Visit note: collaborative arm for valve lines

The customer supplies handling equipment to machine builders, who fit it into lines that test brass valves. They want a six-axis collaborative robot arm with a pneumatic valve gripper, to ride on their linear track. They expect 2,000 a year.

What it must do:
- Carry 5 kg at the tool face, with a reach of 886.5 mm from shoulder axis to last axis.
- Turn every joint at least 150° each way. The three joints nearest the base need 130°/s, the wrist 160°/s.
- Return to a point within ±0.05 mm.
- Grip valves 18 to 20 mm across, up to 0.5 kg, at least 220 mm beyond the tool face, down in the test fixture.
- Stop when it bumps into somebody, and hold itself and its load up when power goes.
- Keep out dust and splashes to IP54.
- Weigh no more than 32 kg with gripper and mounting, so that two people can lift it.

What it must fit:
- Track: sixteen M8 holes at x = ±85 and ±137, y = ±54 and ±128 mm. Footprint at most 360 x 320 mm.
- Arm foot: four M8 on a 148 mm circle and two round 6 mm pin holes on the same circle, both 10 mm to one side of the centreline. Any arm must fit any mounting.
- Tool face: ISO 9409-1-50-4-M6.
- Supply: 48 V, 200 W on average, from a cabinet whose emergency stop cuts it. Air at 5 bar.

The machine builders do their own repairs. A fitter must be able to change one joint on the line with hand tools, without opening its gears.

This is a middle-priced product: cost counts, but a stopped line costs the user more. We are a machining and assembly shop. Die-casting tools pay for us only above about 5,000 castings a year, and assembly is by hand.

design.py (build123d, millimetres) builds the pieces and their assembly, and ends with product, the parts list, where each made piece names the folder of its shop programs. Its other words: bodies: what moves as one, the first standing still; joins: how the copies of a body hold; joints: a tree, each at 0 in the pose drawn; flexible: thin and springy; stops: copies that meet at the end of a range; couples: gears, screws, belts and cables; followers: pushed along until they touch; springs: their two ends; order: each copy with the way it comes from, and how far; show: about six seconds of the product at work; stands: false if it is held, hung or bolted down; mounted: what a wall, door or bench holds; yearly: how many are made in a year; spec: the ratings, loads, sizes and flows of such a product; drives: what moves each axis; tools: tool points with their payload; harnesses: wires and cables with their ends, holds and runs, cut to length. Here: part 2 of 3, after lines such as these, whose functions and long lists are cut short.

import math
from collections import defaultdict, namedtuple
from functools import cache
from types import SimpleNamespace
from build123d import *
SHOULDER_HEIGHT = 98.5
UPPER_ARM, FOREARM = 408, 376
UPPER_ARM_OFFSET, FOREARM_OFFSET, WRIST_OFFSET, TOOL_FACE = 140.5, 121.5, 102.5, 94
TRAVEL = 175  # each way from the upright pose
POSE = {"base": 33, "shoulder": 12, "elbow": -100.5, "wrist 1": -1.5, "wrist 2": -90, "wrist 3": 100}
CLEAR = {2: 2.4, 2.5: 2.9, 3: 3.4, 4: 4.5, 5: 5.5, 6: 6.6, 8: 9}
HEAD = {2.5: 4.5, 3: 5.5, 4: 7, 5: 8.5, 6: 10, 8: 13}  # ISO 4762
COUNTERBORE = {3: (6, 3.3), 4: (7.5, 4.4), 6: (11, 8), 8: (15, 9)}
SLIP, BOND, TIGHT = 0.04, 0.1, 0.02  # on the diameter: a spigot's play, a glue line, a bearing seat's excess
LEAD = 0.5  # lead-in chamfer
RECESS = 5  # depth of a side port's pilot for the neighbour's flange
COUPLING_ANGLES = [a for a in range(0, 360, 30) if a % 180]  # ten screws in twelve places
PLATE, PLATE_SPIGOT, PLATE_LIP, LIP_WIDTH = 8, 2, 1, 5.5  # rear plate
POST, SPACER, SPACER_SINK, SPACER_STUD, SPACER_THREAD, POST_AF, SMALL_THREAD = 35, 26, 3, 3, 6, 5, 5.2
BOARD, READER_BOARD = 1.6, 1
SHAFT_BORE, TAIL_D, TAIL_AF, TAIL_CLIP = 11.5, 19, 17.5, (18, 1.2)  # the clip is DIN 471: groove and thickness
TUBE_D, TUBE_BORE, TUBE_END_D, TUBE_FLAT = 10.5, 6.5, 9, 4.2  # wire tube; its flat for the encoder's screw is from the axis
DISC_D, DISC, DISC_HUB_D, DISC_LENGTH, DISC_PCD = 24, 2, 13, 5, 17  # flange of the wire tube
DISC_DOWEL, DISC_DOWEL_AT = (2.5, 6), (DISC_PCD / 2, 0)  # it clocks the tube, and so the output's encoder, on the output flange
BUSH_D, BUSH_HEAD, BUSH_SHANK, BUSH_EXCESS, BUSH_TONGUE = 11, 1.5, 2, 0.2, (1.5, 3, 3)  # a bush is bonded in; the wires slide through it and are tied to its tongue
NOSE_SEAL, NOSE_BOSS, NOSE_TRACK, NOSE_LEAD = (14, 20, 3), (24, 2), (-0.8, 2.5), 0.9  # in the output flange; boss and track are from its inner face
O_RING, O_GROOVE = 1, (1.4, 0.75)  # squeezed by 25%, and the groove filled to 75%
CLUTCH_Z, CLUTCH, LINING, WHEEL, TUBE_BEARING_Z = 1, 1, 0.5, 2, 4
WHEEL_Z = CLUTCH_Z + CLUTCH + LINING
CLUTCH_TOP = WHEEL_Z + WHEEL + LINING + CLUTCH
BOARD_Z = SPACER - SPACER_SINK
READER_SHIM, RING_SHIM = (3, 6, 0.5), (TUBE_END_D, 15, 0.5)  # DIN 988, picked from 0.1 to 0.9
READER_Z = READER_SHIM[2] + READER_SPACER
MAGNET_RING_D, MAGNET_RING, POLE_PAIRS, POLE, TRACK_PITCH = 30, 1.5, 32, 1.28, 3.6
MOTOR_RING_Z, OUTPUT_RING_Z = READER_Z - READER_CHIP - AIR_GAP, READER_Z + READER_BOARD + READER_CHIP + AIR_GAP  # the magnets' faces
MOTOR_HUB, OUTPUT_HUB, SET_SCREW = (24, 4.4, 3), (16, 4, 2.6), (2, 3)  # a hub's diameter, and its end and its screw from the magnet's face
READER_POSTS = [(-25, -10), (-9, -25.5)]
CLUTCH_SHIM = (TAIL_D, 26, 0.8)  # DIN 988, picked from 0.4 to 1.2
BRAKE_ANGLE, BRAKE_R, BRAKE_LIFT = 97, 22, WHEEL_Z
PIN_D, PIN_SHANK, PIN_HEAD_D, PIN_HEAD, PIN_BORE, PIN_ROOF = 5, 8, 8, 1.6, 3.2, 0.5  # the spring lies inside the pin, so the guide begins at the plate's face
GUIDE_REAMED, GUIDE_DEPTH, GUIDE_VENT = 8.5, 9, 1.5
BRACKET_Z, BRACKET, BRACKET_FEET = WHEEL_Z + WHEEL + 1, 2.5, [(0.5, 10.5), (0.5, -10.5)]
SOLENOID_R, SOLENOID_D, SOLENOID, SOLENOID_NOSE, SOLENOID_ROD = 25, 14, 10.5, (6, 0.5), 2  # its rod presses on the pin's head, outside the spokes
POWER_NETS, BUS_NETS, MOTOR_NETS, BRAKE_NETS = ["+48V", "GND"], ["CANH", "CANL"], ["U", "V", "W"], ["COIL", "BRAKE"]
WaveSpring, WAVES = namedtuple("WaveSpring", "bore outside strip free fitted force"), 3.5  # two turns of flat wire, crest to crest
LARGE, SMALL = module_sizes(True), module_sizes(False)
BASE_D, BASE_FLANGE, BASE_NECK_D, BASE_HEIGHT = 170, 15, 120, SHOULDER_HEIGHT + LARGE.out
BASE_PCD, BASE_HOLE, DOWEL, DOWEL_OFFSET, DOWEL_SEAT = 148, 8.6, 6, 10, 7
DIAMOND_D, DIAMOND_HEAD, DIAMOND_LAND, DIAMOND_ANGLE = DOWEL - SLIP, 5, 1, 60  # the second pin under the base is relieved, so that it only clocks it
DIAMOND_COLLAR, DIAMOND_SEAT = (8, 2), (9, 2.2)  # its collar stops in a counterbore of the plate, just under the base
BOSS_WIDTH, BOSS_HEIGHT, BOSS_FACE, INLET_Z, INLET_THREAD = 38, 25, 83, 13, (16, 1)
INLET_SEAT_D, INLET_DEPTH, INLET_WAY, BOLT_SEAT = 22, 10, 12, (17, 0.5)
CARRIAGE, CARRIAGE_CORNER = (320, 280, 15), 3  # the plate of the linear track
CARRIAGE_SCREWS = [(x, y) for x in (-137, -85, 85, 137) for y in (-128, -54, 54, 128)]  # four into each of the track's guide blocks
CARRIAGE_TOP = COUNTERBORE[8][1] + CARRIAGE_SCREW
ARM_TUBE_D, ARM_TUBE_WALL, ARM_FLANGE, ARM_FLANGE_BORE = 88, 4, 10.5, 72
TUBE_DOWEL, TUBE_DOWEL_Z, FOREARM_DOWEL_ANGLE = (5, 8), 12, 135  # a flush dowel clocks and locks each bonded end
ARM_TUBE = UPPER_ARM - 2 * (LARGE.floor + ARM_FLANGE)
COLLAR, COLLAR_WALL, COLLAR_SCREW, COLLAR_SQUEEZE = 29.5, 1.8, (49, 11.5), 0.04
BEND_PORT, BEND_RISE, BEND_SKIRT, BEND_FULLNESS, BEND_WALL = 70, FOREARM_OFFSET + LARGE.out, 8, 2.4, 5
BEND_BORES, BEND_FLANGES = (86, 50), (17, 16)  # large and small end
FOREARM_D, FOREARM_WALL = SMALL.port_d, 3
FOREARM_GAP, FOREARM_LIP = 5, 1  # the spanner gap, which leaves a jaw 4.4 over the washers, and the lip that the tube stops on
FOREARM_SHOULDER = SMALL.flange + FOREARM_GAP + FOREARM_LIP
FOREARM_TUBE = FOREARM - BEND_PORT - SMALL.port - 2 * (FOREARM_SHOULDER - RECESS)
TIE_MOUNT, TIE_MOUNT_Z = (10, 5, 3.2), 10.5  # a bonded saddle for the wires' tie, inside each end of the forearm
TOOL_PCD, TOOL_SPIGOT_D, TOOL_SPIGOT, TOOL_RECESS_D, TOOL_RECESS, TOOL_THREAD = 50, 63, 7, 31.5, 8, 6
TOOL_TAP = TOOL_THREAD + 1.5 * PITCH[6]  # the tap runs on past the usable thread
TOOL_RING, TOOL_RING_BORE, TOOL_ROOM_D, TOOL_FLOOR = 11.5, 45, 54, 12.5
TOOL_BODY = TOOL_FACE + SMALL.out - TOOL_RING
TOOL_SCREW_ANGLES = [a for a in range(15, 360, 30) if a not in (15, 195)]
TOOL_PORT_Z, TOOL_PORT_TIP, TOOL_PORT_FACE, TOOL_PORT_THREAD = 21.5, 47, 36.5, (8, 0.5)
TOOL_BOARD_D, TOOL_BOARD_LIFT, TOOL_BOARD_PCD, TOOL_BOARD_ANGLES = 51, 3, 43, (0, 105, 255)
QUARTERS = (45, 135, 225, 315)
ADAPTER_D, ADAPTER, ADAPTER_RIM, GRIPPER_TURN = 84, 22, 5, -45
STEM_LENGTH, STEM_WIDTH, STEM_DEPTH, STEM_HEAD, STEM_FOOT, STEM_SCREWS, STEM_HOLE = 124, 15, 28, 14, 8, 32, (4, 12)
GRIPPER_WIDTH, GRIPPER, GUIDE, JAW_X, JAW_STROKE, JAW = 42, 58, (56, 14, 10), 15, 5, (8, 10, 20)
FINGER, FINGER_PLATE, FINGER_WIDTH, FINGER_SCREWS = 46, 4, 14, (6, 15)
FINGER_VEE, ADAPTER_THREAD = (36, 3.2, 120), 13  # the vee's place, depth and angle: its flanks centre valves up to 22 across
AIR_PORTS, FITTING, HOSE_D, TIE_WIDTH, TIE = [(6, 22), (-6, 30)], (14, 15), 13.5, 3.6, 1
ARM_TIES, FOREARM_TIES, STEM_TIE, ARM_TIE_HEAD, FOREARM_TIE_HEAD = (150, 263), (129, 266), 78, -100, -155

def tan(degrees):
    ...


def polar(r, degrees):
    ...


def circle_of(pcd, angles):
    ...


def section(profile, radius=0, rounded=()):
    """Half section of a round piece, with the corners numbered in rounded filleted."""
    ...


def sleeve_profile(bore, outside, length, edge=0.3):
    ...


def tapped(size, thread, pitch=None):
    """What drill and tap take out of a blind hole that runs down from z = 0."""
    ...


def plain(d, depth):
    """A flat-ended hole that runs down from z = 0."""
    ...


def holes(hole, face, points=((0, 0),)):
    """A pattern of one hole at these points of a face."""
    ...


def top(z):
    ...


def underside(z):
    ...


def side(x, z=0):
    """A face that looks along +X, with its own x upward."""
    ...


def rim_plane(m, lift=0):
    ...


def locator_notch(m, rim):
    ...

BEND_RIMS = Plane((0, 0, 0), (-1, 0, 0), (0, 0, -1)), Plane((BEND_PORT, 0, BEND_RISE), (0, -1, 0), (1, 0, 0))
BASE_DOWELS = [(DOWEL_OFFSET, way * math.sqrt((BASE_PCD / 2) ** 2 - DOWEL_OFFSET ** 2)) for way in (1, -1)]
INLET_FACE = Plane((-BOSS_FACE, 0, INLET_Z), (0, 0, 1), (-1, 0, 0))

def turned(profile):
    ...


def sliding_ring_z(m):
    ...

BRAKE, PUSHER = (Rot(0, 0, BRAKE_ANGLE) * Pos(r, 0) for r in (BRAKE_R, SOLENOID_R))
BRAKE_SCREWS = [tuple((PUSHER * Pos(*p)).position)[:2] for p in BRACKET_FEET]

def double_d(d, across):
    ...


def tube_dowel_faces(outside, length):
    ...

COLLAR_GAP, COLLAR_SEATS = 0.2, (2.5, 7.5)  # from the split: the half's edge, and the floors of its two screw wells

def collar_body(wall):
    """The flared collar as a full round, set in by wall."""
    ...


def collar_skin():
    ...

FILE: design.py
def collar_room():
    y, z = COLLAR_SCREW
    with BuildPart() as room:
        add(collar_body(COLLAR_WALL), rotation=(0, 0, 180))
        for way, floor, hole in zip((1, -1), COLLAR_SEATS, (3.2, 2.3)):
            with Locations(Plane((0, way * y, z), (0, 0, 1), (1, 0, 0))):
                Cone(4.3, 4.9, 38, align=(Align.CENTER, Align.CENTER, Align.MIN), mode=Mode.SUBTRACT)
                Cone(hole / 2 + floor * tan(0.8), hole / 2, floor, align=(Align.CENTER, Align.CENTER, Align.MIN))
    return room.part


def make_collar_half():
    with BuildPart() as part:
        add(collar_skin())
        add(collar_room(), mode=Mode.SUBTRACT)
    return part.part


# ---- Tool end
COUPLING_RING = [(TOOL_RING_BORE, -1.5, 0.3), (TOOL_ROOM_D - SLIP, -1.5, 0.3), (TOOL_ROOM_D - SLIP, 0), (SMALL.port_d, 0, 0.3), (SMALL.port_d, TOOL_RING, 0.3),
                 (SMALL.pilot_d, TOOL_RING, 0.3), (SMALL.pilot_d, TOOL_RING - RECESS), (TOOL_RING_BORE, TOOL_RING - RECESS, LEAD)]
TOOL_FLANGE = [(0, TOOL_RECESS), (TOOL_RECESS_D, TOOL_RECESS), (TOOL_RECESS_D, 0, 1), (TOOL_SPIGOT_D - TIGHT, 0, 1), (TOOL_SPIGOT_D - TIGHT, TOOL_SPIGOT), (SMALL.port_d, TOOL_SPIGOT, 1.5),
               (SMALL.port_d, TOOL_BODY, 0.3), (TOOL_ROOM_D, TOOL_BODY, LEAD), (TOOL_ROOM_D, TOOL_FLOOR), (0, TOOL_FLOOR)]
TOOL_PORT = Plane((-TOOL_PORT_FACE, 0, TOOL_PORT_Z), (0, 0, 1), (-1, 0, 0))
COUNTERSINK, TOOL_PORT_SEAT_D, TOOL_RING_THREAD = 6.9, 11, 6.5


def make_coupling_ring():
    with BuildPart() as part:
        revolve(section(COUPLING_RING), Axis.Z)
        with Locations(top(TOOL_RING - RECESS)):
            with Locations(*circle_of(SMALL.coupling_pcd, COUPLING_ANGLES)):
                Hole(SMALL.screw / 2)
            with Locations(*circle_of(SMALL.coupling_pcd, TOOL_SCREW_ANGLES)):
                CounterSinkHole(CLEAR[3] / 2, COUNTERSINK / 2, counter_sink_angle=90)
        add(locator_notch(SMALL, top(TOOL_RING)), mode=Mode.SUBTRACT)
    return part.part


def make_tool_flange():
    with BuildPart() as part:
        revolve(section(TOOL_FLANGE), Axis.Z)
        add(holes(tapped(6, TOOL_TAP), underside(0), circle_of(TOOL_PCD, QUARTERS)) + holes(plain(DOWEL, TOOL_THREAD), underside(0), circle_of(TOOL_PCD, [180])), mode=Mode.SUBTRACT)
        add(holes(tapped(3, TOOL_RING_THREAD), top(TOOL_BODY), circle_of(SMALL.coupling_pcd, TOOL_SCREW_ANGLES)), mode=Mode.SUBTRACT)
        add(holes(tapped(2.5, SMALL_THREAD + 1), top(TOOL_FLOOR), circle_of(TOOL_BOARD_PCD, TOOL_BOARD_ANGLES)), mode=Mode.SUBTRACT)
        add(holes(plain(TOOL_PORT_SEAT_D, 2), TOOL_PORT.offset(2)) + holes(plain(TOOL_PORT_THREAD[0], 11), TOOL_PORT), mode=Mode.SUBTRACT)
    return part.part


# ---- Gripper mounting and fingers
ADAPTER_PROFILE = [(0, 0), (ADAPTER_D, 0, LEAD), (ADAPTER_D, ADAPTER + ADAPTER_RIM, LEAD), (TOOL_SPIGOT_D + SLIP, ADAPTER + ADAPTER_RIM, LEAD), (TOOL_SPIGOT_D + SLIP, ADAPTER), (0, ADAPTER)]
ADAPTER_TAPS = circle_of(STEM_SCREWS, (GRIPPER_TURN, GRIPPER_TURN + 180))
STEM_HOLE_FACE = Plane((0, STEM_DEPTH / 2, STEM_HOLE[1]), z_dir=(0, 1, 0))


def make_gripper_adapter():
    bore, depth = COUNTERBORE[6]
    with BuildPart() as part:
        revolve(section(ADAPTER_PROFILE), Axis.Z)
        with Locations(underside(0)):
            with Locations(*circle_of(TOOL_PCD, QUARTERS)):
                CounterBoreHole(CLEAR[6] / 2, bore / 2, depth)
        add(holes(tapped(5, ADAPTER_THREAD), underside(0), [(x, -y) for x, y in ADAPTER_TAPS]), mode=Mode.SUBTRACT)
        add(holes(plain(DOWEL - TIGHT, DOWEL_SEAT), top(ADAPTER), circle_of(TOOL_PCD, [180])), mode=Mode.SUBTRACT)
    return part.part


def make_gripper_bracket():
    with BuildPart() as part:
        Box(GRIPPER_WIDTH, STEM_DEPTH, STEM_LENGTH, align=(Align.CENTER, Align.CENTER, Align.MIN))
        with BuildSketch(top(STEM_FOOT)):
            with GridLocations(STEM_WIDTH + GRIPPER_WIDTH, 0, 2, 1):
                Rectangle(GRIPPER_WIDTH, STEM_DEPTH)
        extrude(amount=STEM_LENGTH - STEM_HEAD - STEM_FOOT, mode=Mode.SUBTRACT)
        with GridLocations(STEM_SCREWS, 0, 2, 1):
            Hole(CLEAR[5] / 2)
        add(holes(plain(STEM_HOLE[0], STEM_DEPTH), STEM_HOLE_FACE), mode=Mode.SUBTRACT)
    return part.part


def make_finger():
    with BuildPart() as part:
        Box(FINGER_PLATE, FINGER_WIDTH, FINGER, align=(Align.MIN, Align.CENTER, Align.MAX))
        add(holes(plain(CLEAR[4], FINGER_PLATE), side(FINGER_PLATE), [(-z, 0) for z in (*FINGER_SCREWS, FINGER_VEE[0])]), mode=Mode.SUBTRACT)
    return part.part


def make_finger_pad():
    """One screw holds it to the finger, and the jaw's end keeps it from turning."""
    (vee, deep, angle), reach = FINGER_VEE, JAW[0]
    half = deep * tan(angle / 2)
    with BuildPart() as part:
        with BuildSketch(Plane.XZ):
            Polygon((0, -JAW[2]), (-reach, -JAW[2]), (-reach, half - vee), (deep - reach, -vee), (-reach, -half - vee), (-reach, -FINGER), (0, -FINGER), align=None)
        extrude(amount=FINGER_WIDTH / 2, both=True)
        add(holes(plain(4, reach), side(0, -vee)), mode=Mode.SUBTRACT)
    return part.part


# ---- Bought: strain wave gear with crossed roller bearing
def raceway(m):
    r, z, d = m.roller * math.sqrt(0.5) + 0.05, m.roller_z, m.roller_pcd
    return section([(d - 2 * r, z), (d, z - r), (d + 2 * r, z), (d, z + r)])


def seal_z(m):
    return max(m.gear_front, m.spline_front + m.spline)


def outer_ring(m):
    (seal_d, seal), back, bore = m.output_seal, m.gear_back - m.hat, m.roller_pcd + 0.1
    with BuildPart() as part:
        revolve(section([(seal_d, m.gear_front), (m.gear_d - TIGHT, m.gear_front), (m.gear_d - TIGHT, back), (bore, back), (bore, seal_z(m) + seal), (seal_d, seal_z(m) + seal)]), Axis.Z)
        revolve(raceway(m), Axis.Z, mode=Mode.SUBTRACT)
        with Locations(*circle_of(m.gear_pcd, m.gear_angles)):
            Hole(CLEAR[m.screw] / 2)
        if m.gear_sink:
            add(holes(plain(COUNTERBORE[m.screw][0], m.gear_sink), underside(m.gear_front), circle_of(m.gear_pcd, m.gear_angles)), mode=Mode.SUBTRACT)
    return part.part


def inner_ring(m):
    front, step, back, race = m.spline_front + m.spline, seal_z(m) + m.output_seal[1] + 0.5, m.gear_back - m.hat - 0.5, m.roller_pcd
    with BuildPart() as part:
        revolve(section([(m.mesh_d + 2, front), (m.spline_d, front), (m.spline_d, step), (race, step), (race, back), (m.mesh_d + 2, back)]), Axis.Z)
        revolve(raceway(m), Axis.Z, mode=Mode.SUBTRACT)
        add(holes(plain(m.screw, m.screw + 5), underside(front), circle_of(m.spline_pcd, m.spline_angles)), mode=Mode.SUBTRACT)
    return part.part


def roller_set(m):
    with BuildPart() as part:
        revolve(section([(m.roller_pcd + d, m.roller_z + z) for d, z in ((-0.8, -0.4), (0.8, -0.4), (0.8, 0.4), (-0.8, 0.4))]), Axis.Z)
        with Locations(*[Rot(0, 0, (k + 0.5) * 360 / m.rollers) * Pos(m.roller_pcd / 2, 0, m.roller_z) * Rot(0, 45 * (-1) ** k, 0) for k in range(m.rollers)]):
            Cylinder(m.roller / 2, m.roller - 0.3)
    return part.part


def o_ring_groove(bore, face):
    width, depth = O_GROOVE
    return section([(bore + O_RING + i * width, face + j * depth) for i, j in ((-1, -1), (1, -1), (1, 1), (-1, 1))])


def o_ring(bore):
    with BuildPart() as part:
        Torus((bore + O_RING) / 2, O_RING / 2)
    return part.part


def circular_spline(m):
    bore, outside, front, back = m.mesh_d + 0.1, m.spline_d - TIGHT, m.spline_front, m.spline_front + m.spline
    with BuildPart() as part:
        revolve(section([(bore, front), (outside, front, 0.3), (outside, back, 0.3), (bore, back)]), Axis.Z)
        revolve(o_ring_groove(m.spline_o_ring, front), Axis.Z, mode=Mode.SUBTRACT)
        with Locations(*circle_of(m.spline_pcd, m.spline_angles)):
            Hole(CLEAR[m.screw] / 2)
    return part.part


def flexspline(m):
    front, brim, boss, back = m.spline_front + 0.5, m.gear_back - 1.5, m.gear_pcd - 10, m.gear_back
    with BuildPart() as part:
        revolve(section([(m.mesh_d - 1, front), (m.mesh_d, front), (m.mesh_d, brim), (boss, brim), (boss, back - m.hat), (m.gear_d - TIGHT, back - m.hat),
                         (m.gear_d - TIGHT, back, 0.4), (boss, back), (boss, brim + 0.5), (m.mesh_d - 1, brim + 0.5)]), Axis.Z)
        revolve(o_ring_groove(m.hat_o_ring, back), Axis.Z, mode=Mode.SUBTRACT)
        with Locations(*circle_of(m.gear_pcd, m.gear_angles)):
            Hole(CLEAR[m.screw] / 2)
    return part.part


def wave_generator(m):
    front, rim, hub, back = m.spline_front + 0.5, m.mesh_d - 1.1, m.cam_bore + 6, m.cam_z + m.cam_hub
    with BuildPart() as part:
        revolve(section([(0, m.cam_z), (hub + 5, m.cam_z), (hub + 5, front), (rim, front), (rim, front + m.spline, LEAD), (hub, front + m.spline, 3), (hub, back), (0, back)]), Axis.Z)
        extrude(double_d(m.cam_bore, m.cam_af), amount=m.face, mode=Mode.SUBTRACT)
    return part.part


def lip_seal(shaft, outside, width):
    mid, lip = (shaft + outside) / 2, shaft - 0.13 * (outside - shaft)  # lip and rim are drawn as they stand free
    return turned([(mid - 1, 0), (outside + 0.2, 0), (outside + 0.2, width, 0.3), (outside - 1.6, width), (outside - 1.6, 1), (mid, 1), (shaft + 1.4, width - 0.4), (lip, width - 0.6), (lip, width - 1.2)])


# ---- Bought: motor, bearings, brake solenoid and small parts
def stator(m):
    bore, coil, outside = m.stator_bore + 3.4, m.stator_d - 4.5, m.stator_d - SLIP
    return turned([(bore, -m.winding, 1.5), (coil, -m.winding, 1.5), (coil, 0), (outside, 0, 0.3), (outside, m.stack), (coil, m.stack), (coil, m.stack + m.winding, 0.8),
                   (bore, m.stack + m.winding, 1.5), (bore, m.stack), (m.stator_bore, m.stack), (m.stator_bore, 0), (bore, 0)])


def rotor(m):
    with BuildPart() as part:
        revolve(section(sleeve_profile(m.rotor_bore, m.stator_bore - 1, m.stack)), Axis.Z)
        with BuildSketch():
            with PolarLocations(m.stator_bore / 2, 16):  # gaps between the magnets
                Rectangle(4, 1)
        extrude(amount=m.stack, mode=Mode.SUBTRACT)
    return part.part


def bearing_ring(sizes, inner):
    bore, outside, width = sizes
    parting = round(bore + 0.32 * (outside - bore), 1)
    track = [(parting, 0), (parting, width / 4), (parting + 2, width / 2), (parting, 3 * width / 4), (parting, width)]  # the row of balls
    return turned([*track, (bore, width, 0.3), (bore, 0, 0.3)] if inner else [*((d + 0.1, z) for d, z in track), (outside, width, 0.3), (outside, 0, 0.3)])


def wave_spring(s):
    """Drawn as fitted, and 0.1 into each face that it presses on."""
    low, high, count = -0.1, s.fitted + 0.1 - s.strip, round(2 * WAVES)
    rise = (high - low - s.strip) / 2 - 0.01
    levels = [low + rise * (k % 2) for k in range(count)] + [high - rise * (k % 2) for k in range(count)]
    heights = [a + (b - a) * math.sin(math.radians(t)) ** 2 for a, b in zip(levels, levels[1:]) for t in range(0, 90, 15)] + [high]
    rims = [Edge.make_spline([(*polar(d / 2, 30 * k / WAVES), z) for k, z in enumerate(heights)], parameters=list(range(len(heights)))) for d in (s.bore, s.outside)]
    with BuildPart() as part:
        extrude(Face.make_surface_from_curves(*rims), amount=s.strip, dir=(0, 0, 1))
    return part.part


def set_screw_face(hub):
    return side(hub[0] / 2, hub[2])


def encoder_ring(hub, bore, face_bore):
    """The magnet's face is at z = 0, and its hub stands on the back."""
    d, end, _ = hub
    step = [(bore, MAGNET_RING), (face_bore, MAGNET_RING)] if face_bore < bore else []
    with BuildPart() as part:
        revolve(section([(face_bore, 0, 0.3), (MAGNET_RING_D, 0), (MAGNET_RING_D, MAGNET_RING), (d, MAGNET_RING), (d, end), (bore, end, 0.3), *step]), Axis.Z)
        add(holes(plain(SET_SCREW[0], d / 2), set_screw_face(hub)), mode=Mode.SUBTRACT)
    return part.part


def circlip(floor, thickness):
    with BuildPart() as part:
        with BuildSketch():
            with Locations((0, -0.4)):
                Circle(floor / 2 + 1.9)
            with Locations((0, floor / 2 + 1.5)):
                RectangleRounded(8, 4, 1.5)
                Rectangle(1, 6, mode=Mode.SUBTRACT)
                with GridLocations(4.4, 0, 2, 1):
                    Circle(0.85, mode=Mode.SUBTRACT)
            Circle(floor / 2, mode=Mode.SUBTRACT)
        extrude(amount=thickness)
    return part.part


def make_solenoid():
    bore, nose = SOLENOID_ROD + 0.1, SOLENOID_NOSE[0]
    return turned([(0, SOLENOID - 1), (6.1, SOLENOID - 1), (6.1, 1), (bore, 1), (bore, -BRACKET + 0.2), (nose, -BRACKET + 0.2), (nose, 0), (SOLENOID_D, 0), (SOLENOID_D, SOLENOID, LEAD), (0, SOLENOID)])


def make_solenoid_plunger():
    tip, back = PIN_HEAD - BRACKET_Z - BRACKET, SOLENOID - 1 - BRAKE_LIFT
    return turned([(0, tip), (SOLENOID_ROD, tip), (SOLENOID_ROD, 1), (6, 1), (6, back), (0, back)])


def wire_bush(m):
    shank_d, (thick, wide, high) = TUBE_BORE + BUSH_EXCESS, BUSH_TONGUE
    with BuildPart() as part:
        revolve(section([(shank_d - 1, -BUSH_SHANK), (shank_d, -BUSH_SHANK, 0.3), (shank_d, 0), (BUSH_D, 0), (BUSH_D, BUSH_HEAD, LEAD), (m.bush_bore, BUSH_HEAD, 1), (m.bush_bore, 0)]), Axis.Z)
        with BuildSketch():
            with Locations((0, (m.bush_bore + thick) / 2 + 0.1)):
                Rectangle(wide, thick)
        extrude(amount=BUSH_HEAD + high)
    return part.part


def make_base_socket():
    with BuildPart() as part:
        revolve(section([(0, -8), (INLET_THREAD[0], -8), (INLET_THREAD[0], 0), (20, 0), (20, 2), (17, 2), (17, 3), (24, 3, 1), (24, 14, 1), (15, 14), (15, 8), (0, 8)]), Axis.Z)
        with BuildSketch(top(3)):
            with PolarLocations(12.6, 12):
                Circle(1.5)
        extrude(amount=11, mode=Mode.SUBTRACT)
        add(holes(plain(1.6, 6), top(8), circle_of(7, QUARTERS)), mode=Mode.SUBTRACT)
    return part.part

def make_tool_socket():
    d, tip = TOOL_PORT_THREAD[0], TOOL_PORT_TIP - TOOL_PORT_FACE
    with BuildPart() as part:  # IEC 61076-2-104, M8, eight pins
        revolve(section([(0, -9), (d, -9), (d, 0), (10, 0), (10, 2), (d, 2), (d, tip, LEAD), (0, tip)]), Axis.Z)
        add(holes(plain(0.8, 4), top(tip), [(0, 0), *circle_of(4, [360 / 7 * k for k in range(7)])]), mode=Mode.SUBTRACT)
    return part.part


def shank(d, length):
    return [(0, -length), (d, -length, 0.12 * d), (d, 0)]


def socket_screw(d, length, head=None):
    """ISO 4762, or another head with a hexagon socket."""
    head = head or [(d, 0), (HEAD[d], 0), (HEAD[d], d, d / 10)]
    with BuildPart() as part:
        revolve(section([*shank(d, length)[:2], *head, (0, head[-1][1])]), Axis.Z)
        with BuildSketch(top(head[-1][1])):
            RegularPolygon(0.38 * d, 6, major_radius=False)
        extrude(amount=-0.45 * d, mode=Mode.SUBTRACT)
    return part.part


def reducer_screw(m):
    return socket_screw(m.screw, m.screw_lengths[2], [(m.screw, 0), (HEAD[m.screw], 0), (HEAD[m.screw], m.low_head, m.screw / 10)])


def button_screw(d, length):
    return socket_screw(d, length, [(d, 0), (1.9 * d, 0), (1.9 * d, 0.1 * d), (1.55 * d, 0.38 * d), (d, 0.55 * d)])


def countersunk_screw(d, length):
    return socket_screw(d, length, [(d, -0.62 * d), (2.24 * d, 0)])


def pan_screw(d, length):
    head, height = min(2 * d, 5.5), 0.8 * d
    with BuildPart() as part:
        revolve(section([*shank(d, length), (head, 0), (head, height / 2), (0.6 * head, height), (0, height)]), Axis.Z)
        with BuildSketch(top(height)):
            Rectangle(d, d / 5)
            Rectangle(d / 5, d)
        extrude(amount=-height / 2, mode=Mode.SUBTRACT)
    return part.part


def hex_post(d, stud, across, height, thread):
    with BuildPart() as part:
        revolve(section([*shank(d, stud), (0, 0)]), Axis.Z)
        with BuildSketch():
            RegularPolygon(across / 2, 6, major_radius=False)
        extrude(amount=height)
        add(holes(plain(d, thread), top(height)), mode=Mode.SUBTRACT)
    return part.part


def coupling_screw(m):
    """ISO 10644: a hexagon screw with a captive washer of the small series."""
    (across, head), (washer_d, washer) = m.hexagon, m.washer
    with BuildPart() as part:
        revolve(section([*shank(m.screw, m.screw_lengths[0] - washer), (washer_d, 0), (washer_d, washer), (0, washer)]), Axis.Z)
        with BuildSketch(top(washer)):
            RegularPolygon(across / 2, 6, major_radius=False)
        extrude(amount=head)
    return part.part


def set_screw(d, length):
    return socket_screw(d, length, [(d, 0)])


def dowel_pin(d, length):
    return turned([(0, 0), (d, 0, d / 10), (d, length, d / 10), (0, length)])


def make_diamond_pin():
    """A round shank, a collar that stands on z = 0, and a head that is relieved to two lands on X."""
    (collar_d, collar), flank = DIAMOND_COLLAR, tan(DIAMOND_ANGLE / 2)
    tip, end = (math.sqrt(DIAMOND_D ** 2 - DIAMOND_LAND ** 2) + DIAMOND_LAND / flank) / 2, collar + DIAMOND_HEAD
    with BuildPart() as part:
        revolve(section([(0, -DOWEL_SEAT), (DOWEL, -DOWEL_SEAT, LEAD), (DOWEL, 0), (collar_d, 0), (collar_d, collar), (DIAMOND_D, collar), (DIAMOND_D, end, LEAD), (0, end)]), Axis.Z)
        with BuildSketch(top(collar)):
            Circle(collar_d / 2)
            Polygon((tip, 0), (0, tip * flank), (-tip, 0), (0, -tip * flank), mode=Mode.SUBTRACT)
        extrude(amount=DIAMOND_HEAD, mode=Mode.SUBTRACT)
    return part.part


# ---- Bought: gripper, fittings and ties
def make_gripper_body():
    with BuildPart() as part:
        with BuildSketch() as plan:
            Rectangle(GRIPPER_WIDTH, STEM_DEPTH)
            chamfer(plan.vertices(), 1)
        extrude(amount=-GRIPPER)
        with BuildSketch(top(-4)):
            with GridLocations(14, STEM_DEPTH, 2, 2):  # switch grooves
                Rectangle(3, 6)
        extrude(amount=4 - GRIPPER, mode=Mode.SUBTRACT)
        add(holes(plain(5, 10), top(0), circle_of(STEM_SCREWS, (0, 180))) + [f.location * plain(5, 5) for f in FITTING_FACES], mode=Mode.SUBTRACT)
        add(holes(plain(4.3, STEM_DEPTH), Plane.XZ.offset(STEM_DEPTH / 2), [(x, -35) for x in (-15, 15)])
            + holes(plain(3, STEM_DEPTH), Plane.XZ.offset(STEM_DEPTH / 2), [(x, -53) for x in (-13, 13)]), mode=Mode.SUBTRACT)
    return part.part


FITTING_FACES = [Plane((-GRIPPER_WIDTH / 2, y, -z), (0, 0, 1), (-1, 0, 0)) for y, z in AIR_PORTS]


def make_gripper_guide():
    with BuildPart() as part:
        Box(*GUIDE, align=(Align.CENTER, Align.CENTER, Align.MAX))
        chamfer(part.edges().filter_by(Axis.X), LEAD)
        for way in (1, -1):  # T-slots
            with Locations((way * (JAW_X - JAW_STROKE / 2), 0, -2.95)):
                Box(14 + JAW_STROKE, JAW[1] + 0.1, 4.1, align=(Align.CENTER, Align.CENTER, Align.MAX), mode=Mode.SUBTRACT)
                Box(14 + JAW_STROKE, 6.1, GUIDE[2], align=(Align.CENTER, Align.CENTER, Align.MAX), mode=Mode.SUBTRACT)
    return part.part


def make_gripper_jaw():
    with BuildPart() as part:
        Box(*JAW, align=(Align.CENTER, Align.CENTER, Align.MAX))
        Box(JAW[0], 6, 4, align=(Align.CENTER, Align.CENTER, Align.MIN))
        with Locations((0, 0, 5.5)):
            Box(14, JAW[1], 4)
        add(holes(plain(4, JAW[0]), side(JAW[0] / 2), [(-z, 0) for z in FINGER_SCREWS]), mode=Mode.SUBTRACT)
    return part.part


def make_air_fitting():
    out, rise = FITTING
    with BuildPart() as part:
        revolve(section([*shank(5, 4), (8, 0), (8, out - 5.5), (10, out - 5.5), (10, out + 5.5), (4, out + 5.5), (4, out + 8), (7, out + 8), (7, out + 11, LEAD), (0, out + 11)]), Axis.Z)
        add(holes(plain(9.5, rise), side(rise, out)))
    return part.part


def make_tie_mount():
    with BuildPart() as part:
        Box(*TIE_MOUNT, align=(Align.CENTER, Align.CENTER, Align.MIN))
        chamfer(part.edges().filter_by(Axis.Y).group_by(Axis.Z)[-1], 1.5)
        with Locations((0, 0, TIE_MOUNT[2] / 2)):
            Box(3, TIE_MOUNT[1], 1.3, mode=Mode.SUBTRACT)
    return part.part


def cable_tie(round_d, head):
    """A tie round a tube, with a loop for the air lines; head is the angle from that loop to its ratchet."""
    eye = (round_d + HOSE_D) / 2 + TIE
    with BuildPart() as part:
        with BuildSketch():
            Circle(round_d / 2 + TIE)
            with PolarLocations(round_d / 2 + 2, 1, head):
                Rectangle(4, 5)
            with Locations((eye, 0)):
                Circle(HOSE_D / 2 + TIE + 0.1)
                Circle(HOSE_D / 2, mode=Mode.SUBTRACT)
            Circle(round_d / 2, mode=Mode.SUBTRACT)
        extrude(amount=TIE_WIDTH / 2, both=True)
    return part.part


STEM_EYE = -(STEM_WIDTH + HOSE_D) / 2 - TIE


def make_stem_tie():
    with BuildPart() as part:
        with BuildSketch():
            RectangleRounded(STEM_WIDTH + 2 * TIE, STEM_DEPTH + 2 * TIE, TIE)
            with Locations((0, STEM_DEPTH / 2 + 2)):
                Rectangle(5, 4)
            with Locations((STEM_EYE, 0)):
                Circle(HOSE_D / 2 + TIE - 0.1)
                Circle(HOSE_D / 2, mode=Mode.SUBTRACT)
            Rectangle(STEM_WIDTH, STEM_DEPTH, mode=Mode.SUBTRACT)
        extrude(amount=TIE_WIDTH / 2, both=True)
    return part.part


# ---- Frames of the six modules, and of what is coupled to their outputs
def frame(origin, x, z):
    return Plane(origin, x, z).location


def at(location, x=0, y=0, z=0):
    return [round(v, 3) for v in (location * Pos(x, y, z)).position]


def way(location, x=0, y=0, z=0):
    return [round(v, 6) for v in ((location * Pos(x, y, z)).position - location.position).normalized()]


X, Y, Z = Vector(1, 0, 0), Vector(0, 1, 0), Vector(0, 0, 1)
J1 = frame((0, 0, CARRIAGE_TOP + SHOULDER_HEIGHT), Y, Z)
OUT1 = J1 * Rot(0, 0, -POSE["base"])
OUT2 = J1 * frame((UPPER_ARM_OFFSET, 0, 0), Z, X)
J2 = OUT2 * Rot(0, 0, POSE["shoulder"])
J3 = J2 * frame((UPPER_ARM, 0, 0), -X, Z)
OUT3 = J3 * Rot(0, 0, POSE["elbow"])
J4 = OUT3 * frame((-FOREARM, 0, -FOREARM_OFFSET), X, -Z)
OUT4 = J4 * Rot(0, 0, POSE["wrist 1"])
J5 = OUT4 * frame((0, 0, -WRIST_OFFSET), Z, X)
OUT5 = J5 * Rot(0, 0, POSE["wrist 2"])
J6 = OUT5 * frame((0, 0, -WRIST_OFFSET), Z, X)
OUT6 = J6 * Rot(0, 0, POSE["wrist 3"])
BASE = OUT1 * Pos(0, 0, -SHOULDER_HEIGHT)
ARM = J2 * side(0).location  # z along the upper arm
BEND = OUT3 * frame((0, 0, LARGE.out), -X, -Z)
FORE = BEND * side(0, BEND_RISE).location  # z along the forearm
TOOL = OUT6 * Pos(0, 0, -TOOL_FACE)
HAND = TOOL * Rot(0, 0, GRIPPER_TURN) * Pos(0, 0, -ADAPTER - STEM_LENGTH)
LINKS = ["base", "shoulder", "upper arm", "forearm", "wrist 1 link", "wrist 2 link", "tool"]
MODULES = dict(zip(POSE, zip([LARGE] * 3 + [SMALL] * 3, (J1, J2, J3, J4, J5, J6), (OUT1, OUT2, OUT3, OUT4, OUT5, OUT6))))

# ---- Where each copy sits, what it moves with, and when it is fitted
places, bodies = defaultdict(list), defaultdict(list, {link: [] for link in LINKS})
joins, joints, couples, followers, drives, stops, springs = [], [], [], [], [], [], []


def place(piece, body, *locations):
    """Adds copies of a piece to a body, and gives their names."""
    names = [f"{piece}-{len(places[piece]) + k + 1}" for k in range(len(locations))]
    places[piece] += locations
    bodies[body] += names
    return names


def pattern(location, face, points):
    return [location * face.location * Pos(*p) for p in points]


def put(copies, direction=None, travel=150):
    return {"put": copies, "from": direction, "travel": travel} if direction else {"put": copies}


def reach_in(copies, direction, sideways):
    """Screws that are brought in from the side, and then along their axis."""
    return {"put": copies, "path": [[35 * v for v in direction], [60 * v for v in sideways]]}


def coupling_screws(m, body, rim):
    """The step that stands ten hexagon screws in a port, a third of a turn short of home."""
    screws = place(f"{m.name} coupling screw", body, *[rim * Rot(0, 0, a) * Pos(m.coupling_pcd / 2, 0, m.flange - RECESS) * Rot(0, 0, 90) for a in COUPLING_ANGLES])
    return put(screws, way(rim, z=1), 20)


def locating_screw(m, body, face):
    piece, d = ("Base locating screw", BASE_NECK_D + 0.4) if body == "base" else ("Locating screw", m.port_d)
    return put(place(piece, body, face * side(d / 2, RECESS / 2).location), way(face, x=1), 12)


def couple_on(group, m, body, face, flange, brings_flange):
    """Steps that pass the screw heads through a flange's keyholes, twist the group home, clock it and close the seam.
    Before the band goes on, an open torque spanner tightens the ten screws crosswise through the gap at the side."""
    sign = 1 if brings_flange else -1
    piece, z = ("Forearm band", m.flange + FOREARM_GAP / 2) if flange[0].startswith("Forearm") else (f"{m.name} seam band", RECESS)
    band = place(piece, body, face * Pos(0, 0, z))
    joins.append([*band, *flange, "press"])  # it holds by its own stretch, with its bead in the spanner gap
    return [{**put([f"@{group}"], way(face, z=sign), 60), "turn": {"at": at(face), "axis": way(face, z=1), "angle": -sign * m.twist}},
            locating_screw(m, body, face), {"put": band, "in_place": "opened"}]


def joint_module(joint):
    """Places all pieces of one joint module, and lists its joints and the steps that build it."""
    m, J, OUT = MODULES[joint]
    k, size = list(POSE).index(joint), m.name
    housing_moves = k < 2  # base and shoulder stand on their output flanges
    case, output = (LINKS[k + 1], LINKS[k]) if housing_moves else (LINKS[k], LINKS[k + 1])
    spin, slip, brake, release = f"{joint} rotor", f"{joint} brake wheel", f"{joint} brake pin", f"{joint} brake plunger"
    rear, front, deck, face = way(J, z=1), way(J, z=-1), J * Pos(0, 0, m.deck), OUT * Pos(0, 0, m.face)
    fb, rb = (f"Bearing {BEARINGS[b]}" for b in (m.front_bearing, m.rear_bearing))

    shaft, magnets = place(f"{size} motor shaft", spin, J), place(f"{size} rotor", spin, J * Pos(0, 0, m.stack_z))
    front_bearing, rear_bearing = (place(f"{b} inner", spin, J * Pos(0, 0, z)) + place(f"{b} outer", case, J * Pos(0, 0, z)) for b, z in ((fb, m.front_z), (rb, m.rear_z)))
    tube_bearing = place("Bearing 6700 outer", spin, deck * Pos(0, 0, TUBE_BEARING_Z)) + place("Bearing 6700 inner", output, deck * Pos(0, 0, TUBE_BEARING_Z))
    shell, coil = place(f"{size} housing", case, J), place(f"{size} stator", case, J * Pos(0, 0, m.stack_z))
    seal = place(f"{size} shaft seal", case, J * underside(m.gear_back + m.seal[2]).location)
    cam, cup = place(f"{size} wave generator", spin, J), place(f"{size} flexspline", case, J)
    gear = (cam + cup + place(f"{size} outer ring", case, J) + place(f"{size} output seal", case, J * Pos(0, 0, seal_z(m)))
            + place(f"{size} roller set", output, OUT) + place(f"{size} inner ring", output, OUT) + place(f"{size} circular spline", output, OUT))  # the rollers circle at half speed
    slider, flange = place(f"{size} sliding ring", case, J * Pos(0, 0, sliding_ring_z(m))), place(f"{size} output flange", output, face)
    hat_seal = place(f"{size} hat O-ring", case, J * Pos(0, 0, m.gear_back - O_GROOVE[1] / 2))
    spline_seal = place(f"{size} spline O-ring", output, OUT * Pos(0, 0, m.spline_front + O_GROOVE[1] / 2))
    nose_seal = place("Nose seal", output, OUT * Pos(0, 0, m.spline_front + NOSE_BOSS[1] - NOSE_SEAL[2]))
    tube, disc = place(f"{size} wire tube", output, J * Pos(0, 0, m.face) * Rot(0, 0, 180)), place("Tube disc", output, face)
    disc_dowel = place("Disc dowel", output, face * Pos(*DISC_DOWEL_AT, -0.8))
    bush = "Wide wire bush" if m.large else "Wire bush"
    tube_bush, board_bush = place(bush, output, face * underside(0).location), place(bush, case, deck * Pos(0, 0, BOARD_Z + BOARD))
    plate, board = place(f"{size} rear plate", case, J * Pos(0, 0, m.seat)), place(f"{size} drive board", case, deck * Pos(0, 0, BOARD_Z))
    wheel, clutch = place("Brake wheel", slip, deck * Pos(0, 0, WHEEL_Z)), place("Clutch disc", spin, *(deck * Pos(0, 0, z) for z in (CLUTCH_Z, CLUTCH_TOP - CLUTCH)))
    linings = place("Clutch lining", spin, *(deck * Pos(0, 0, z) for z in (WHEEL_Z - LINING, WHEEL_Z + WHEEL)))
    pin, spring = place("Brake pin", brake, deck * BRAKE), place("Brake spring", case, deck * BRAKE * Pos(0, 0, -GUIDE_DEPTH))
    bracket, on_bracket = place("Solenoid bracket", case, deck * PUSHER), deck * PUSHER * Pos(0, 0, BRACKET_Z + BRACKET)
    solenoid = place("Solenoid", case, on_bracket) + place("Solenoid plunger", release, on_bracket)
    motor_face, output_face = deck * Rot(0, 0, 180) * underside(MOTOR_RING_Z).location, deck * Rot(0, 0, 180) * Pos(0, 0, OUTPUT_RING_Z)
    motor_ring, output_ring = place("Motor encoder ring", spin, motor_face), place("Output encoder ring", output, output_face)
    set_screws = (place("Hub screw", spin, motor_face * side((TAIL_AF - SLIP) / 2 + SET_SCREW[1], MOTOR_HUB[2]).location)
                  + place("Hub screw", output, output_face * side(TUBE_FLAT + SET_SCREW[1], OUTPUT_HUB[2]).location))
    reader = place("Encoder board", case, deck * Pos(0, 0, READER_Z))
    spacers = circle_of(2 * m.spacer_r, m.spacer_angles)

    steps = [
        {"group": f"{joint} shaft", "steps": [put(shaft), put(magnets, rear), put(front_bearing, front), put(rear_bearing, rear), put(tube_bearing, rear)]},
        {"group": f"{joint} inner disc", "steps": [put(clutch[:1]), put(linings[:1], rear)]},
        {"group": f"{joint} outer disc", "steps": [put(clutch[1:]), put(linings[1:], front)]},
        {"group": f"{joint} tube", "steps": [put(tube), put(disc, front), put(tube_bush, front)]},
        {"group": f"{joint} reducer", "steps": [put(gear), put(hat_seal, rear), put(spline_seal, front)]},
        {"group": f"{joint} flange", "steps": [put(flange), put(disc_dowel, front), put(nose_seal, rear)]},
        {"group": f"{joint} module", "steps": [
            put(shell), put(seal, front), put(coil, rear), put([f"@{joint} shaft"], rear),
            put(place(f"{size} bearing spring", case, deck * Pos(0, 0, -PLATE_LIP - m.bearing_spring.fitted)), rear), put(plate, rear),
            put(place("Board spacer", case, *pattern(deck, top(-SPACER_SINK), spacers)), rear),
            put([f"@{joint} reducer"], front), put(place(f"{size} reducer screw", case, *pattern(J, underside(m.gear_front + m.gear_sink), circle_of(m.gear_pcd, m.gear_angles))), front),
            put(place(f"Circlip {m.cam_bore}", spin, J * underside(m.cam_z).location), front),
            put(slider, front), put([f"@{joint} flange"], front),
            put(place(f"{size} flange screw", output, *pattern(face, underside(COUNTERBORE[m.screw][1]), circle_of(m.spline_pcd, m.spline_angles))), front),
            put([f"@{joint} tube"], front), put(place("Disc screw", output, *pattern(face, underside(0), circle_of(DISC_PCD, QUARTERS))), front),
            put(spring, rear), put(pin, rear), put([f"@{joint} inner disc"], rear), put(wheel, rear), put([f"@{joint} outer disc"], rear),
            put(place(f"{size} clutch spring", spin, deck * Pos(0, 0, CLUTCH_TOP)), rear), put(place("Clutch shim", spin, J * Pos(0, 0, m.clip_z - CLUTCH_SHIM[2])), rear),
            put(place(f"Circlip {TAIL_D}", spin, J * Pos(0, 0, m.clip_z)), rear),
            put(bracket, rear), put(place("Bracket screw", case, *pattern(deck, top(BRACKET_Z + BRACKET), BRAKE_SCREWS)), rear), put(solenoid, rear),
            put(motor_ring, rear), put(place("Reader shim", case, *pattern(deck, top(0), READER_POSTS)), rear),
            put(place("Encoder spacer", case, *pattern(deck, top(READER_SHIM[2]), READER_POSTS)), rear), put(reader, rear),
            put(place("Encoder screw", case, *pattern(deck, top(READER_Z + READER_BOARD), READER_POSTS)), rear),
            put(place("Ring shim", output, output_face * Pos(0, 0, -RING_SHIM[2])), rear), put(output_ring, rear), put(set_screws, way(J, x=-1), 70),
            put(place("Cap post", case, *pattern(deck, top(0), circle_of(2 * m.post_r, m.post_angles))), rear), put(board, rear),
            put(place("Board screw", case, *pattern(deck, top(BOARD_Z + BOARD), spacers)), rear), put(board_bush, rear),
            *([] if case == "upper arm" else [coupling_screws(m, case, J * side(m.port).location)])]}]

    joins.extend([[*magnets, *shaft, "glue"], [front_bearing[0], *shaft, "press"], [rear_bearing[0], *shaft, "press"], [*coil, *shell, "glue"], [*seal, *shell, "press"],
                  [*tube, *disc, "glue"], [*tube_bush, *tube, "glue"], [*board_bush, *board, "glue"], [tube_bearing[0], *shaft, "press"],
                  [*slider, gear[2], "press"], [*nose_seal, *flange, "press"], [*disc_dowel, *flange, "press"], *([lining, carrier, "glue"] for lining, carrier in zip(linings, clutch))])
    # The range is the joint's own; the controller keeps the arm off itself and off its mounting.
    joints.insert(k, {"name": joint, "type": "hinge", "on": LINKS[k], "moves": LINKS[k + 1], "at": at(J), "axis": rear, "range": [-TRAVEL - POSE[joint], TRAVEL - POSE[joint]]})
    joints.append({"name": spin, "type": "hinge", "on": case, "moves": spin, "at": at(J), "axis": rear})
    joints.append({"name": slip, "type": "hinge", "on": spin, "moves": slip, "at": at(J), "axis": rear, "holds_by": [linings[1], *wheel]})
    joints.extend({"name": name, "type": "slide", "on": case, "moves": name, "at": at(deck * BRAKE), "axis": rear, "range": [0, BRAKE_LIFT]} for name in (release, brake))
    followers.append({"joint": brake, "between": pin + solenoid[1:], "toward": 1})
    # The cam rolls the flexspline round in the circular spline; the couple names whichever of the two the joint moves
    couples.append({"follows": spin, "drive": joint, "ratio": -m.ratio if housing_moves else m.ratio, "between": cam + (cup if housing_moves else gear[-1:]), "unit": True})
    drives.insert(k, {"joint": joint, "by": coil + magnets, "rated": m.rated, "peak": m.peak, "speed": m.speed, "brake": True})
    # The motor takes the load off the pin; then 48 V for 0.1 s (830 ampere-turns) give 2 N across the open gap, and a mean of 12 V holds over 1 N across the closed one
    drives.append({"joint": release, "by": solenoid, "rated": 1, "peak": 2, "speed": 200})
    stops.extend({"joint": release, "at": end, "between": solenoid} for end in (0, BRAKE_LIFT))
    springs.append({"copy": spring[0], "from": [case, at(deck * BRAKE, z=-GUIDE_DEPTH)], "to": [brake, at(deck * BRAKE, z=PIN_ROOF)]})

    seat, lid = place(f"{size} gasket", case, J * rim_plane(m).location), place(f"{size} cap", case, J)
    joins.append([*seat, *shell, "glue"])  # self-adhesive
    closing = [put(seat, rear, 70), put(lid, rear, 70), put(place("Cap screw", case, *pattern(J, top(m.top - 3), circle_of(2 * m.post_r, m.post_angles))), rear, 20)]
    return SimpleNamespace(joint=joint, m=m, J=J, deck=deck, face=face, case=case, output=output, steps=steps, closing=closing, flange=flange,
                           board=board[0], reader=reader[0], stator=coil[0], solenoid=solenoid[0], tube_bush=tube_bush[0], board_bush=board_bush[0])


def to_output(group, module):
    return couple_on(group, module.m, module.output, module.face, module.flange, group == f"{module.joint} module")


def bonded_tube(group, body, tube, seat, outside, length, ends, faces):
    """The step that bonds two ends into a tube and, while the glue is wet, drives in the dowels that set them parallel."""
    holes_at = [seat * face.location for face in tube_dowel_faces(outside, length)]
    dowels = place("Tube dowel", body, *[hole * Pos(0, 0, -TUBE_DOWEL[1] - 0.1) for hole in holes_at])
    joins.extend([[end, *tube, "glue"] for end in ends] + [[pin, *tube, "press"] for pin in dowels])
    return {"group": group, "steps": [put(tube), *[put([end], way(face, z=-1)) for end, face in zip(ends, faces)], put(dowels, way(holes_at[0], z=1), 20)]}


BEARINGS = {(17, 26, 5): 6803, (20, 32, 7): 6804, (25, 37, 7): 6805}
carriage, base = place("Carriage plate", "base", BASE * Pos(0, 0, -CARRIAGE[2])), place("Base", "base", BASE)
modules = M1, M2, M3, M4, M5, M6 = [joint_module(joint) for joint in POSE]

# Base, and the base and shoulder modules
bolt_seats = pattern(BASE, top(BASE_FLANGE - BOLT_SEAT[1]), circle_of(BASE_PCD, QUARTERS))
round_seat, diamond_seat = BASE * Pos(*BASE_DOWELS[0], -DOWEL_SEAT), BASE * Pos(*BASE_DOWELS[1], -DIAMOND_SEAT[1])
base_dowels = place("Dowel", "base", round_seat) + place("Diamond pin", "base", diamond_seat)  # a slotted punch presses it in with its lands square to the line between the pins
joins += [[pin, *carriage, "press"] for pin in base_dowels]
carriage_screws = place("Carriage screw", "base", *pattern(BASE, top(-COUNTERBORE[8][1]), CARRIAGE_SCREWS))
order = [put(carriage), put(carriage_screws, [0, 0, 1]), put(base_dowels, [0, 0, 1]), put(base, [0, 0, 1]), put(place("Base washer", "base", *bolt_seats), [0, 0, 1]),
         put(place("Base bolt", "base", *[seat * Pos(0, 0, 1.6) for seat in bolt_seats]), [0, 0, 1]),
         put(place("Base socket", "base", BASE * INLET_FACE.location), way(BASE, x=-1)), coupling_screws(LARGE, "base", BASE * Pos(0, 0, BASE_HEIGHT)),
         *M1.steps, *to_output("base module", M1), *M2.steps, *to_output("shoulder module", M2)]

# Upper arm and elbow module
arm_faces = [J * side(LARGE.floor).location for J in (J2, J3)]
arm_seat = arm_faces[0] * Pos(0, 0, ARM_FLANGE)
arm_tube, arm_flanges = place("Upper arm tube", "upper arm", arm_seat), place("Upper arm flange", "upper arm", *arm_faces)
order += [bonded_tube("arm tube", "upper arm", arm_tube, arm_seat, ARM_TUBE_D, ARM_TUBE, arm_flanges, arm_faces), *M3.steps]
for group, face in zip(("@arm tube", "@elbow module"), arm_faces):
    seats = pattern(face, top(ARM_FLANGE - COUNTERBORE[LARGE.screw][1]), circle_of(LARGE.coupling_pcd, COUPLING_ANGLES))
    order += [put([group], way(ARM, z=1)), locating_screw(LARGE, "upper arm", face)]
    order += [reach_in(place("Arm screw", "upper arm", seat), way(face, z=1), way(face, *polar(1, angle))) for seat, angle in zip(seats, COUPLING_ANGLES)]

# Elbow bend, forearm and wrist
fore_faces = [BEND * BEND_RIMS[1].offset(-RECESS).location, J4 * side(SMALL.floor).location]
fore_seat = fore_faces[0] * Pos(0, 0, FOREARM_SHOULDER) * Rot(0, 0, FOREARM_DOWEL_ANGLE)
fore_tube, fore_ends = place("Forearm tube", "forearm", fore_seat), place("Forearm end", "forearm", *fore_faces)
mount_seats = [face * frame((math.sqrt(bore ** 2 - TIE_MOUNT[1] ** 2) / 2, 0, z), Z, -X)
               for face, bore, z in ((FORE, BEND_BORES[1], BEND_PORT - TIE_MOUNT_Z), (fore_faces[1], TOOL_RING_BORE, TIE_MOUNT_Z))]
bend, mounts = place("Elbow bend", "forearm", BEND), place("Tie mount", "forearm", *mount_seats)
joins += [[mount, carrier, "glue"] for mount, carrier in zip(mounts, bend + fore_ends[1:])]
order += [{"group": "bend", "steps": [put(bend), put(mounts[:1], way(FORE, z=1), 30),
                                      *[coupling_screws(m, "forearm", BEND * rim.location) for m, rim in zip((LARGE, SMALL), BEND_RIMS)]]},
          *to_output("bend", M3),
          bonded_tube("fore tube", "forearm", fore_tube, fore_seat, FOREARM_D, FOREARM_TUBE, fore_ends, fore_faces),
          *couple_on("fore tube", SMALL, "forearm", fore_faces[0], fore_ends[:1], True), put(mounts[1:], way(FORE, z=1), 30),
          *M4.steps, *couple_on("wrist 1 module", SMALL, "forearm", fore_faces[1], fore_ends[1:], False),
          *M5.steps, *to_output("wrist 2 module", M4), *M6.steps, *to_output("wrist 3 module", M5)]

# Tool end
up, down, board_posts = way(TOOL, z=1), way(TOOL, z=-1), circle_of(TOOL_BOARD_PCD, TOOL_BOARD_ANGLES)
TOOL_BOARD = TOOL * Pos(0, 0, TOOL_FLOOR + TOOL_BOARD_LIFT)
order += [{"group": "tool end", "steps": [
    put(place("Tool flange", "tool", TOOL)), put(place("Tool spacer", "tool", *pattern(TOOL, top(TOOL_FLOOR), board_posts)), up),
    put(place("Tool board", "tool", TOOL_BOARD), up), put(place("Tool board screw", "tool", *pattern(TOOL_BOARD, top(BOARD), board_posts)), up),
    put(place("Tool socket", "tool", TOOL * TOOL_PORT.location), way(TOOL, x=-1)), put(place("Coupling ring", "tool", TOOL * Pos(0, 0, TOOL_BODY)), up),
    put(place("Ring screw", "tool", *pattern(TOOL, top(TOOL_BODY + TOOL_RING - RECESS - 0.09), circle_of(SMALL.coupling_pcd, TOOL_SCREW_ANGLES))), up),
    coupling_screws(SMALL, "tool", TOOL * Pos(0, 0, TOOL_BODY + TOOL_RING))]}, *to_output("tool end", M6)]

# Caps and collar
collar_frames = [J3 * side(LARGE.port).location * Rot(0, 0, turn) for turn in (90, 270)]
collar = place("Collar half", "upper arm", *collar_frames)
joins += [[half, *arm_tube, "clamp"] for half in collar]
order += [step for module in modules for step in module.closing] + [put([half], way(f, x=1), 70) for half, f in zip(collar, collar_frames)]
order += [put(place("Collar screw", "upper arm", f * Pos(0, COLLAR_SCREW[0]) * side(COLLAR_SEATS[0], COLLAR_SCREW[1]).location), way(f, x=1), 50) for f in collar_frames]

# Gripper
JAWS = [HAND * Rot(0, 0, turn) * Pos(JAW_X, 0, -GRIPPER - GUIDE[2] - 0.5) for turn in (0, 180)]
stem_screws = circle_of(STEM_SCREWS, (0, 180))
gripper = place("Gripper body", "tool", HAND) + place("Gripper jaw", "right jaw", JAWS[0]) + place("Gripper jaw", "left jaw", JAWS[1])
guide = place("Gripper guide", "tool", HAND * Pos(0, 0, -GRIPPER))
adapter, dowel = place("Gripper adapter", "tool", TOOL * Pos(0, 0, -ADAPTER)), place("Dowel", "tool", TOOL * Pos(-TOOL_PCD / 2, 0, -DOWEL_SEAT))
joins.append([*dowel, *adapter, "press"])
order += [{"group": "adapter", "steps": [put(adapter), put(dowel, up)]}, put(["@adapter"], down),
          put(place("Adapter screw", "tool", *pattern(TOOL, underside(COUNTERBORE[6][1] - ADAPTER), circle_of(TOOL_PCD, QUARTERS))), down),
          put(place("Gripper bracket", "tool", HAND), down), reach_in(place("Stem screw", "tool", *pattern(HAND, underside(STEM_LENGTH - STEM_HEAD), stem_screws)), down, way(HAND, y=1)),
          put(gripper + guide, down), reach_in(place("Gripper screw", "tool", *pattern(HAND, top(STEM_FOOT), stem_screws)), up, way(HAND, y=1)),
          put(place("Air fitting", "tool", *[HAND * f.location for f in FITTING_FACES]), way(HAND, x=-1), 40)]
for name, jaw, copy in zip(("right jaw", "left jaw"), JAWS, gripper[1:]):
    order += [put(place("Finger", name, jaw * Pos(JAW[0] / 2, 0)), way(jaw, x=1), 40),
              put(place("Finger screw", name, *pattern(jaw, side(JAW[0] / 2 + FINGER_PLATE), [(-z, 0) for z in FINGER_SCREWS])), way(jaw, x=1), 40),
              put(place("Finger pad", name, jaw * Pos(JAW[0] / 2, 0)), down, 40),
              put(place("Pad screw", name, jaw * side(JAW[0] / 2 + FINGER_PLATE, -FINGER_VEE[0]).location), way(jaw, x=1), 40)]
    joints.append({"name": name, "type": "slide", "on": "tool", "moves": name, "at": at(jaw), "axis": way(jaw, x=-1), "range": [0, JAW_STROKE]})
    drives.append({"joint": name, "by": [gripper[0], copy], "rated": 42, "peak": 58, "speed": 50})
    stops += [{"joint": name, "at": end, "between": [copy, *guide]} for end in (0, JAW_STROKE)]

ARM_TIE_PLACES, FOREARM_TIE_PLACES = [ARM * Pos(0, 0, z) * Rot(0, 0, -90) for z in ARM_TIES], [FORE * Pos(0, 0, z) * Rot(0, 0, 110) for z in FOREARM_TIES]
ties = place("Upper arm tie", "upper arm", *ARM_TIE_PLACES) + place("Forearm tie", "forearm", *FOREARM_TIE_PLACES) + place("Stem tie", "tool", HAND * Pos(0, 0, STEM_TIE))
joins += [[tie, tube, "tie"] for tie, tube in zip(ties, arm_tube * 2 + fore_tube * 2 + ["Gripper bracket-1"])]  # ratchet ties, each one band round tube and air lines
order.append({"put": ties, "in_place": "tied"})

# ---- Wiring
# Rails: 48 V (extra-low voltage) from the cabinet through the base socket, 4 A on average and 16 A rated (770 W), with peaks of 40 A for under a second.
#   It is chained through the six drive boards and the tool board; the socket's shell bonds the base to the cable's screen.
#   The cabinet's slow 16 A fuse guards socket (20 A), XT60 (30 A), terminals (17.5 A) and 1.5 mm2 wire (16.7 A) as far as wrist 1.
#   There, and on each small board after it, F1 of 6.3 A guards the bridge, the AWG20 wire (8.8 A) and the tool board's VH plug (10 A).
#   The cabinet's two-channel stop cuts the rail and leaves its braking resistor across the arm's side, where it takes what the motors give back.
#   Each drive board makes 12 V 1 A (gate drivers), from it 5 V 0.5 A (encoders) and 3.3 V 0.25 A.
#   Under 40 V that converter shuts down: the bridge loses its gate drive and Q8 drops the brake, whatever the controller does.
#   The tool board, behind a 1 A fuse, makes 3.3 V and 12 or 24 V 0.8 A for the tool socket.
#   The switch of that supply limits it to 1 A, which guards the SH plug and its AWG30 wires; the controller opens it when the tool's voltage sags.
# In each module: the motor hangs on the bridge Q1 to Q6 (J5, "motor" leads), which is limited to the gear's peak torque: 15 A on an MR30 plug, or 4 A on a Nano-Fit.
#   Both absolute encoders hang on the controller's SPI (J6, "encoder" leads); the motor's gives the commutation angle from power-up.
#   The solenoid hangs on Q7 and Q8 (J7, "brake" leads), 0.5 A to pull in and pulsed down to 0.13 A to hold; without current the spring sets the brake.
#   A resettable fuse of 0.14 A, which trips at 0.3, guards that branch: its GH plug (1 A), its sleeved AWG28 leads and the coil.
#   All three plug in on top of the board. J1 and J2 take power and CAN from the side port, J3 and J4 from the wire tube.
# CAN is one twisted pair from plug to plug; where it shares a bundle with the power wires its lay is not drawn
# The links are fine-stranded PTFE wire. They are threaded and tied on the bench with the joint at its encoder's zero, which is mid-travel, so they twist 175 degrees each way:
#   1150 degrees a metre of the 1645 that they bear in a large module, and 1560 of 2547 in a small one.
# A module leaves its bench with the four wires hanging from its wire tube; they reach the neighbour's board while the two are still 40 apart, and their slack is looped over it.
# The gripper's two air lines come from the line's valve island through the track's energy chain; here they end on the carriage plate
# Their loops at base, elbow and wrist are cut for the arm's free travel, which is more than this line's cycle needs
ON_BOARD = BOARD_Z + BOARD
COLOURS = ["red", "black", "white", "green", "yellow", "blue", "brown", "grey"]
ARM_WIRE, WRIST_WIRE = "1.5 mm2", "AWG20"
LINK_NETS = dict(zip(POWER_NETS + BUS_NETS, ("red", "black", "white", "blue")))


def bus_ends(key, board, first, power=None, bus=None):
    return {f"{key} power": {"board": board, "ref": f"J{first}", **(power or {})},
            f"{key} bus": {"board": board, "ref": f"J{first + 1}", "keyed": "polarised; a board's bus sockets carry the same nets, so either may be used", **(bus or {})}}


def hub_side(M):
    """From the middle of a drive board through the wire tube, where the four wires lie loose and twist, to the output flange."""
    (px, py, _), (bx, by, _), over, tied = *M.m.hub_sockets, M.deck * Pos(0, 0, ON_BOARD), BUSH_HEAD + BUSH_TONGUE[2] / 2
    power, bus, tube = M.m.hub_wires
    return {"ends": bus_ends("hub", M.board, 3, {"out": way(M.J, x=-1)}, {"fitted_in_place": True}),
            "holds": {"board": {"tie": M.board_bush, "at": at(over, z=tied), "along": way(M.J, z=1)}, "flange": {"tie": M.tube_bush, "at": at(M.face, z=-tied), "along": way(M.J, z=1)}},
            "runs": [["flange", tube, "board"], ["board", power, at(over, -3, 2, 9), at(over, px - 20, py / 2, 11), at(over, px - 16, py, 6), "hub power"],
                     {"via": ["board", bus, at(over, 0, -2, 9), at(over, bx / 2, by * 0.6, 14.5), "hub bus"], "cover": "twisted"}]}


def rim_side(M, after, key="rim"):
    """From the edge of a drive board down to the breakout in the rear plate's notch."""
    (px, py, _), (bx, by, _), over, r = *M.m.rim_sockets, M.deck * Pos(0, 0, ON_BOARD), M.m.bus_r
    power, bus = M.m.rim_wires
    return {"ends": bus_ends(key, M.board, 1, {"after": after, "out": way(M.J, y=-1)}, {"after": after}), "holds": {key: {"at": at(M.deck, r - 0.5, 0, 6), "along": way(M.J, z=1), "body": M.case}},
            "runs": [[key, power, at(over, r - 1, -2.5, 0), at(over, r - 3, -11, 10), at(over, px + 6, py - 20, 9), at(over, px, py - 16, 5), f"{key} power"],
                     {"via": [key, bus, at(over, r - 1, 3, 3), at(over, r - 4, 12, 7), at(over, bx + 5, by + 10, 12), at(over, bx, by + 4, 14.5), f"{key} bus"], "cover": "twisted"}]}


def port_way(M):
    """In through a side port's window, and up behind the stator's sleeve."""
    return [at(M.J, M.m.floor - 6, 0, 1.5), at(M.J, M.m.bus_r, 0, 12)]


def link_wire(net, gauge, amps):
    kind = f"PTFE flex {LINK_NETS[net]}"
    return [f"{gauge} {kind}", amps] if net in POWER_NETS else [f"twisted pair AWG26 {kind}", 0.05]


def pins(end):
    return [f"{end} {kind}.{k}" for kind in ("power", "bus") for k in (1, 2)]


def link(name, after, sides, runs, first, last, gauge, amps, fused=False):
    """The four wires from one board to the next; fused: the next has a fuse behind its inlet."""
    wires = [[f"{net}>{SMALL.feed}" if fused and net == "+48V" else net, a, b, *link_wire(net, gauge, amps)] for net, a, b in zip(LINK_NETS, pins(first), pins(last))]
    return {"name": name, "after": after, "wires": wires, "runs": [run for s in sides for run in s["runs"]] + runs,
            **{part: {key: value for s in sides for key, value in s[part].items()} for part in ("ends", "holds")}}
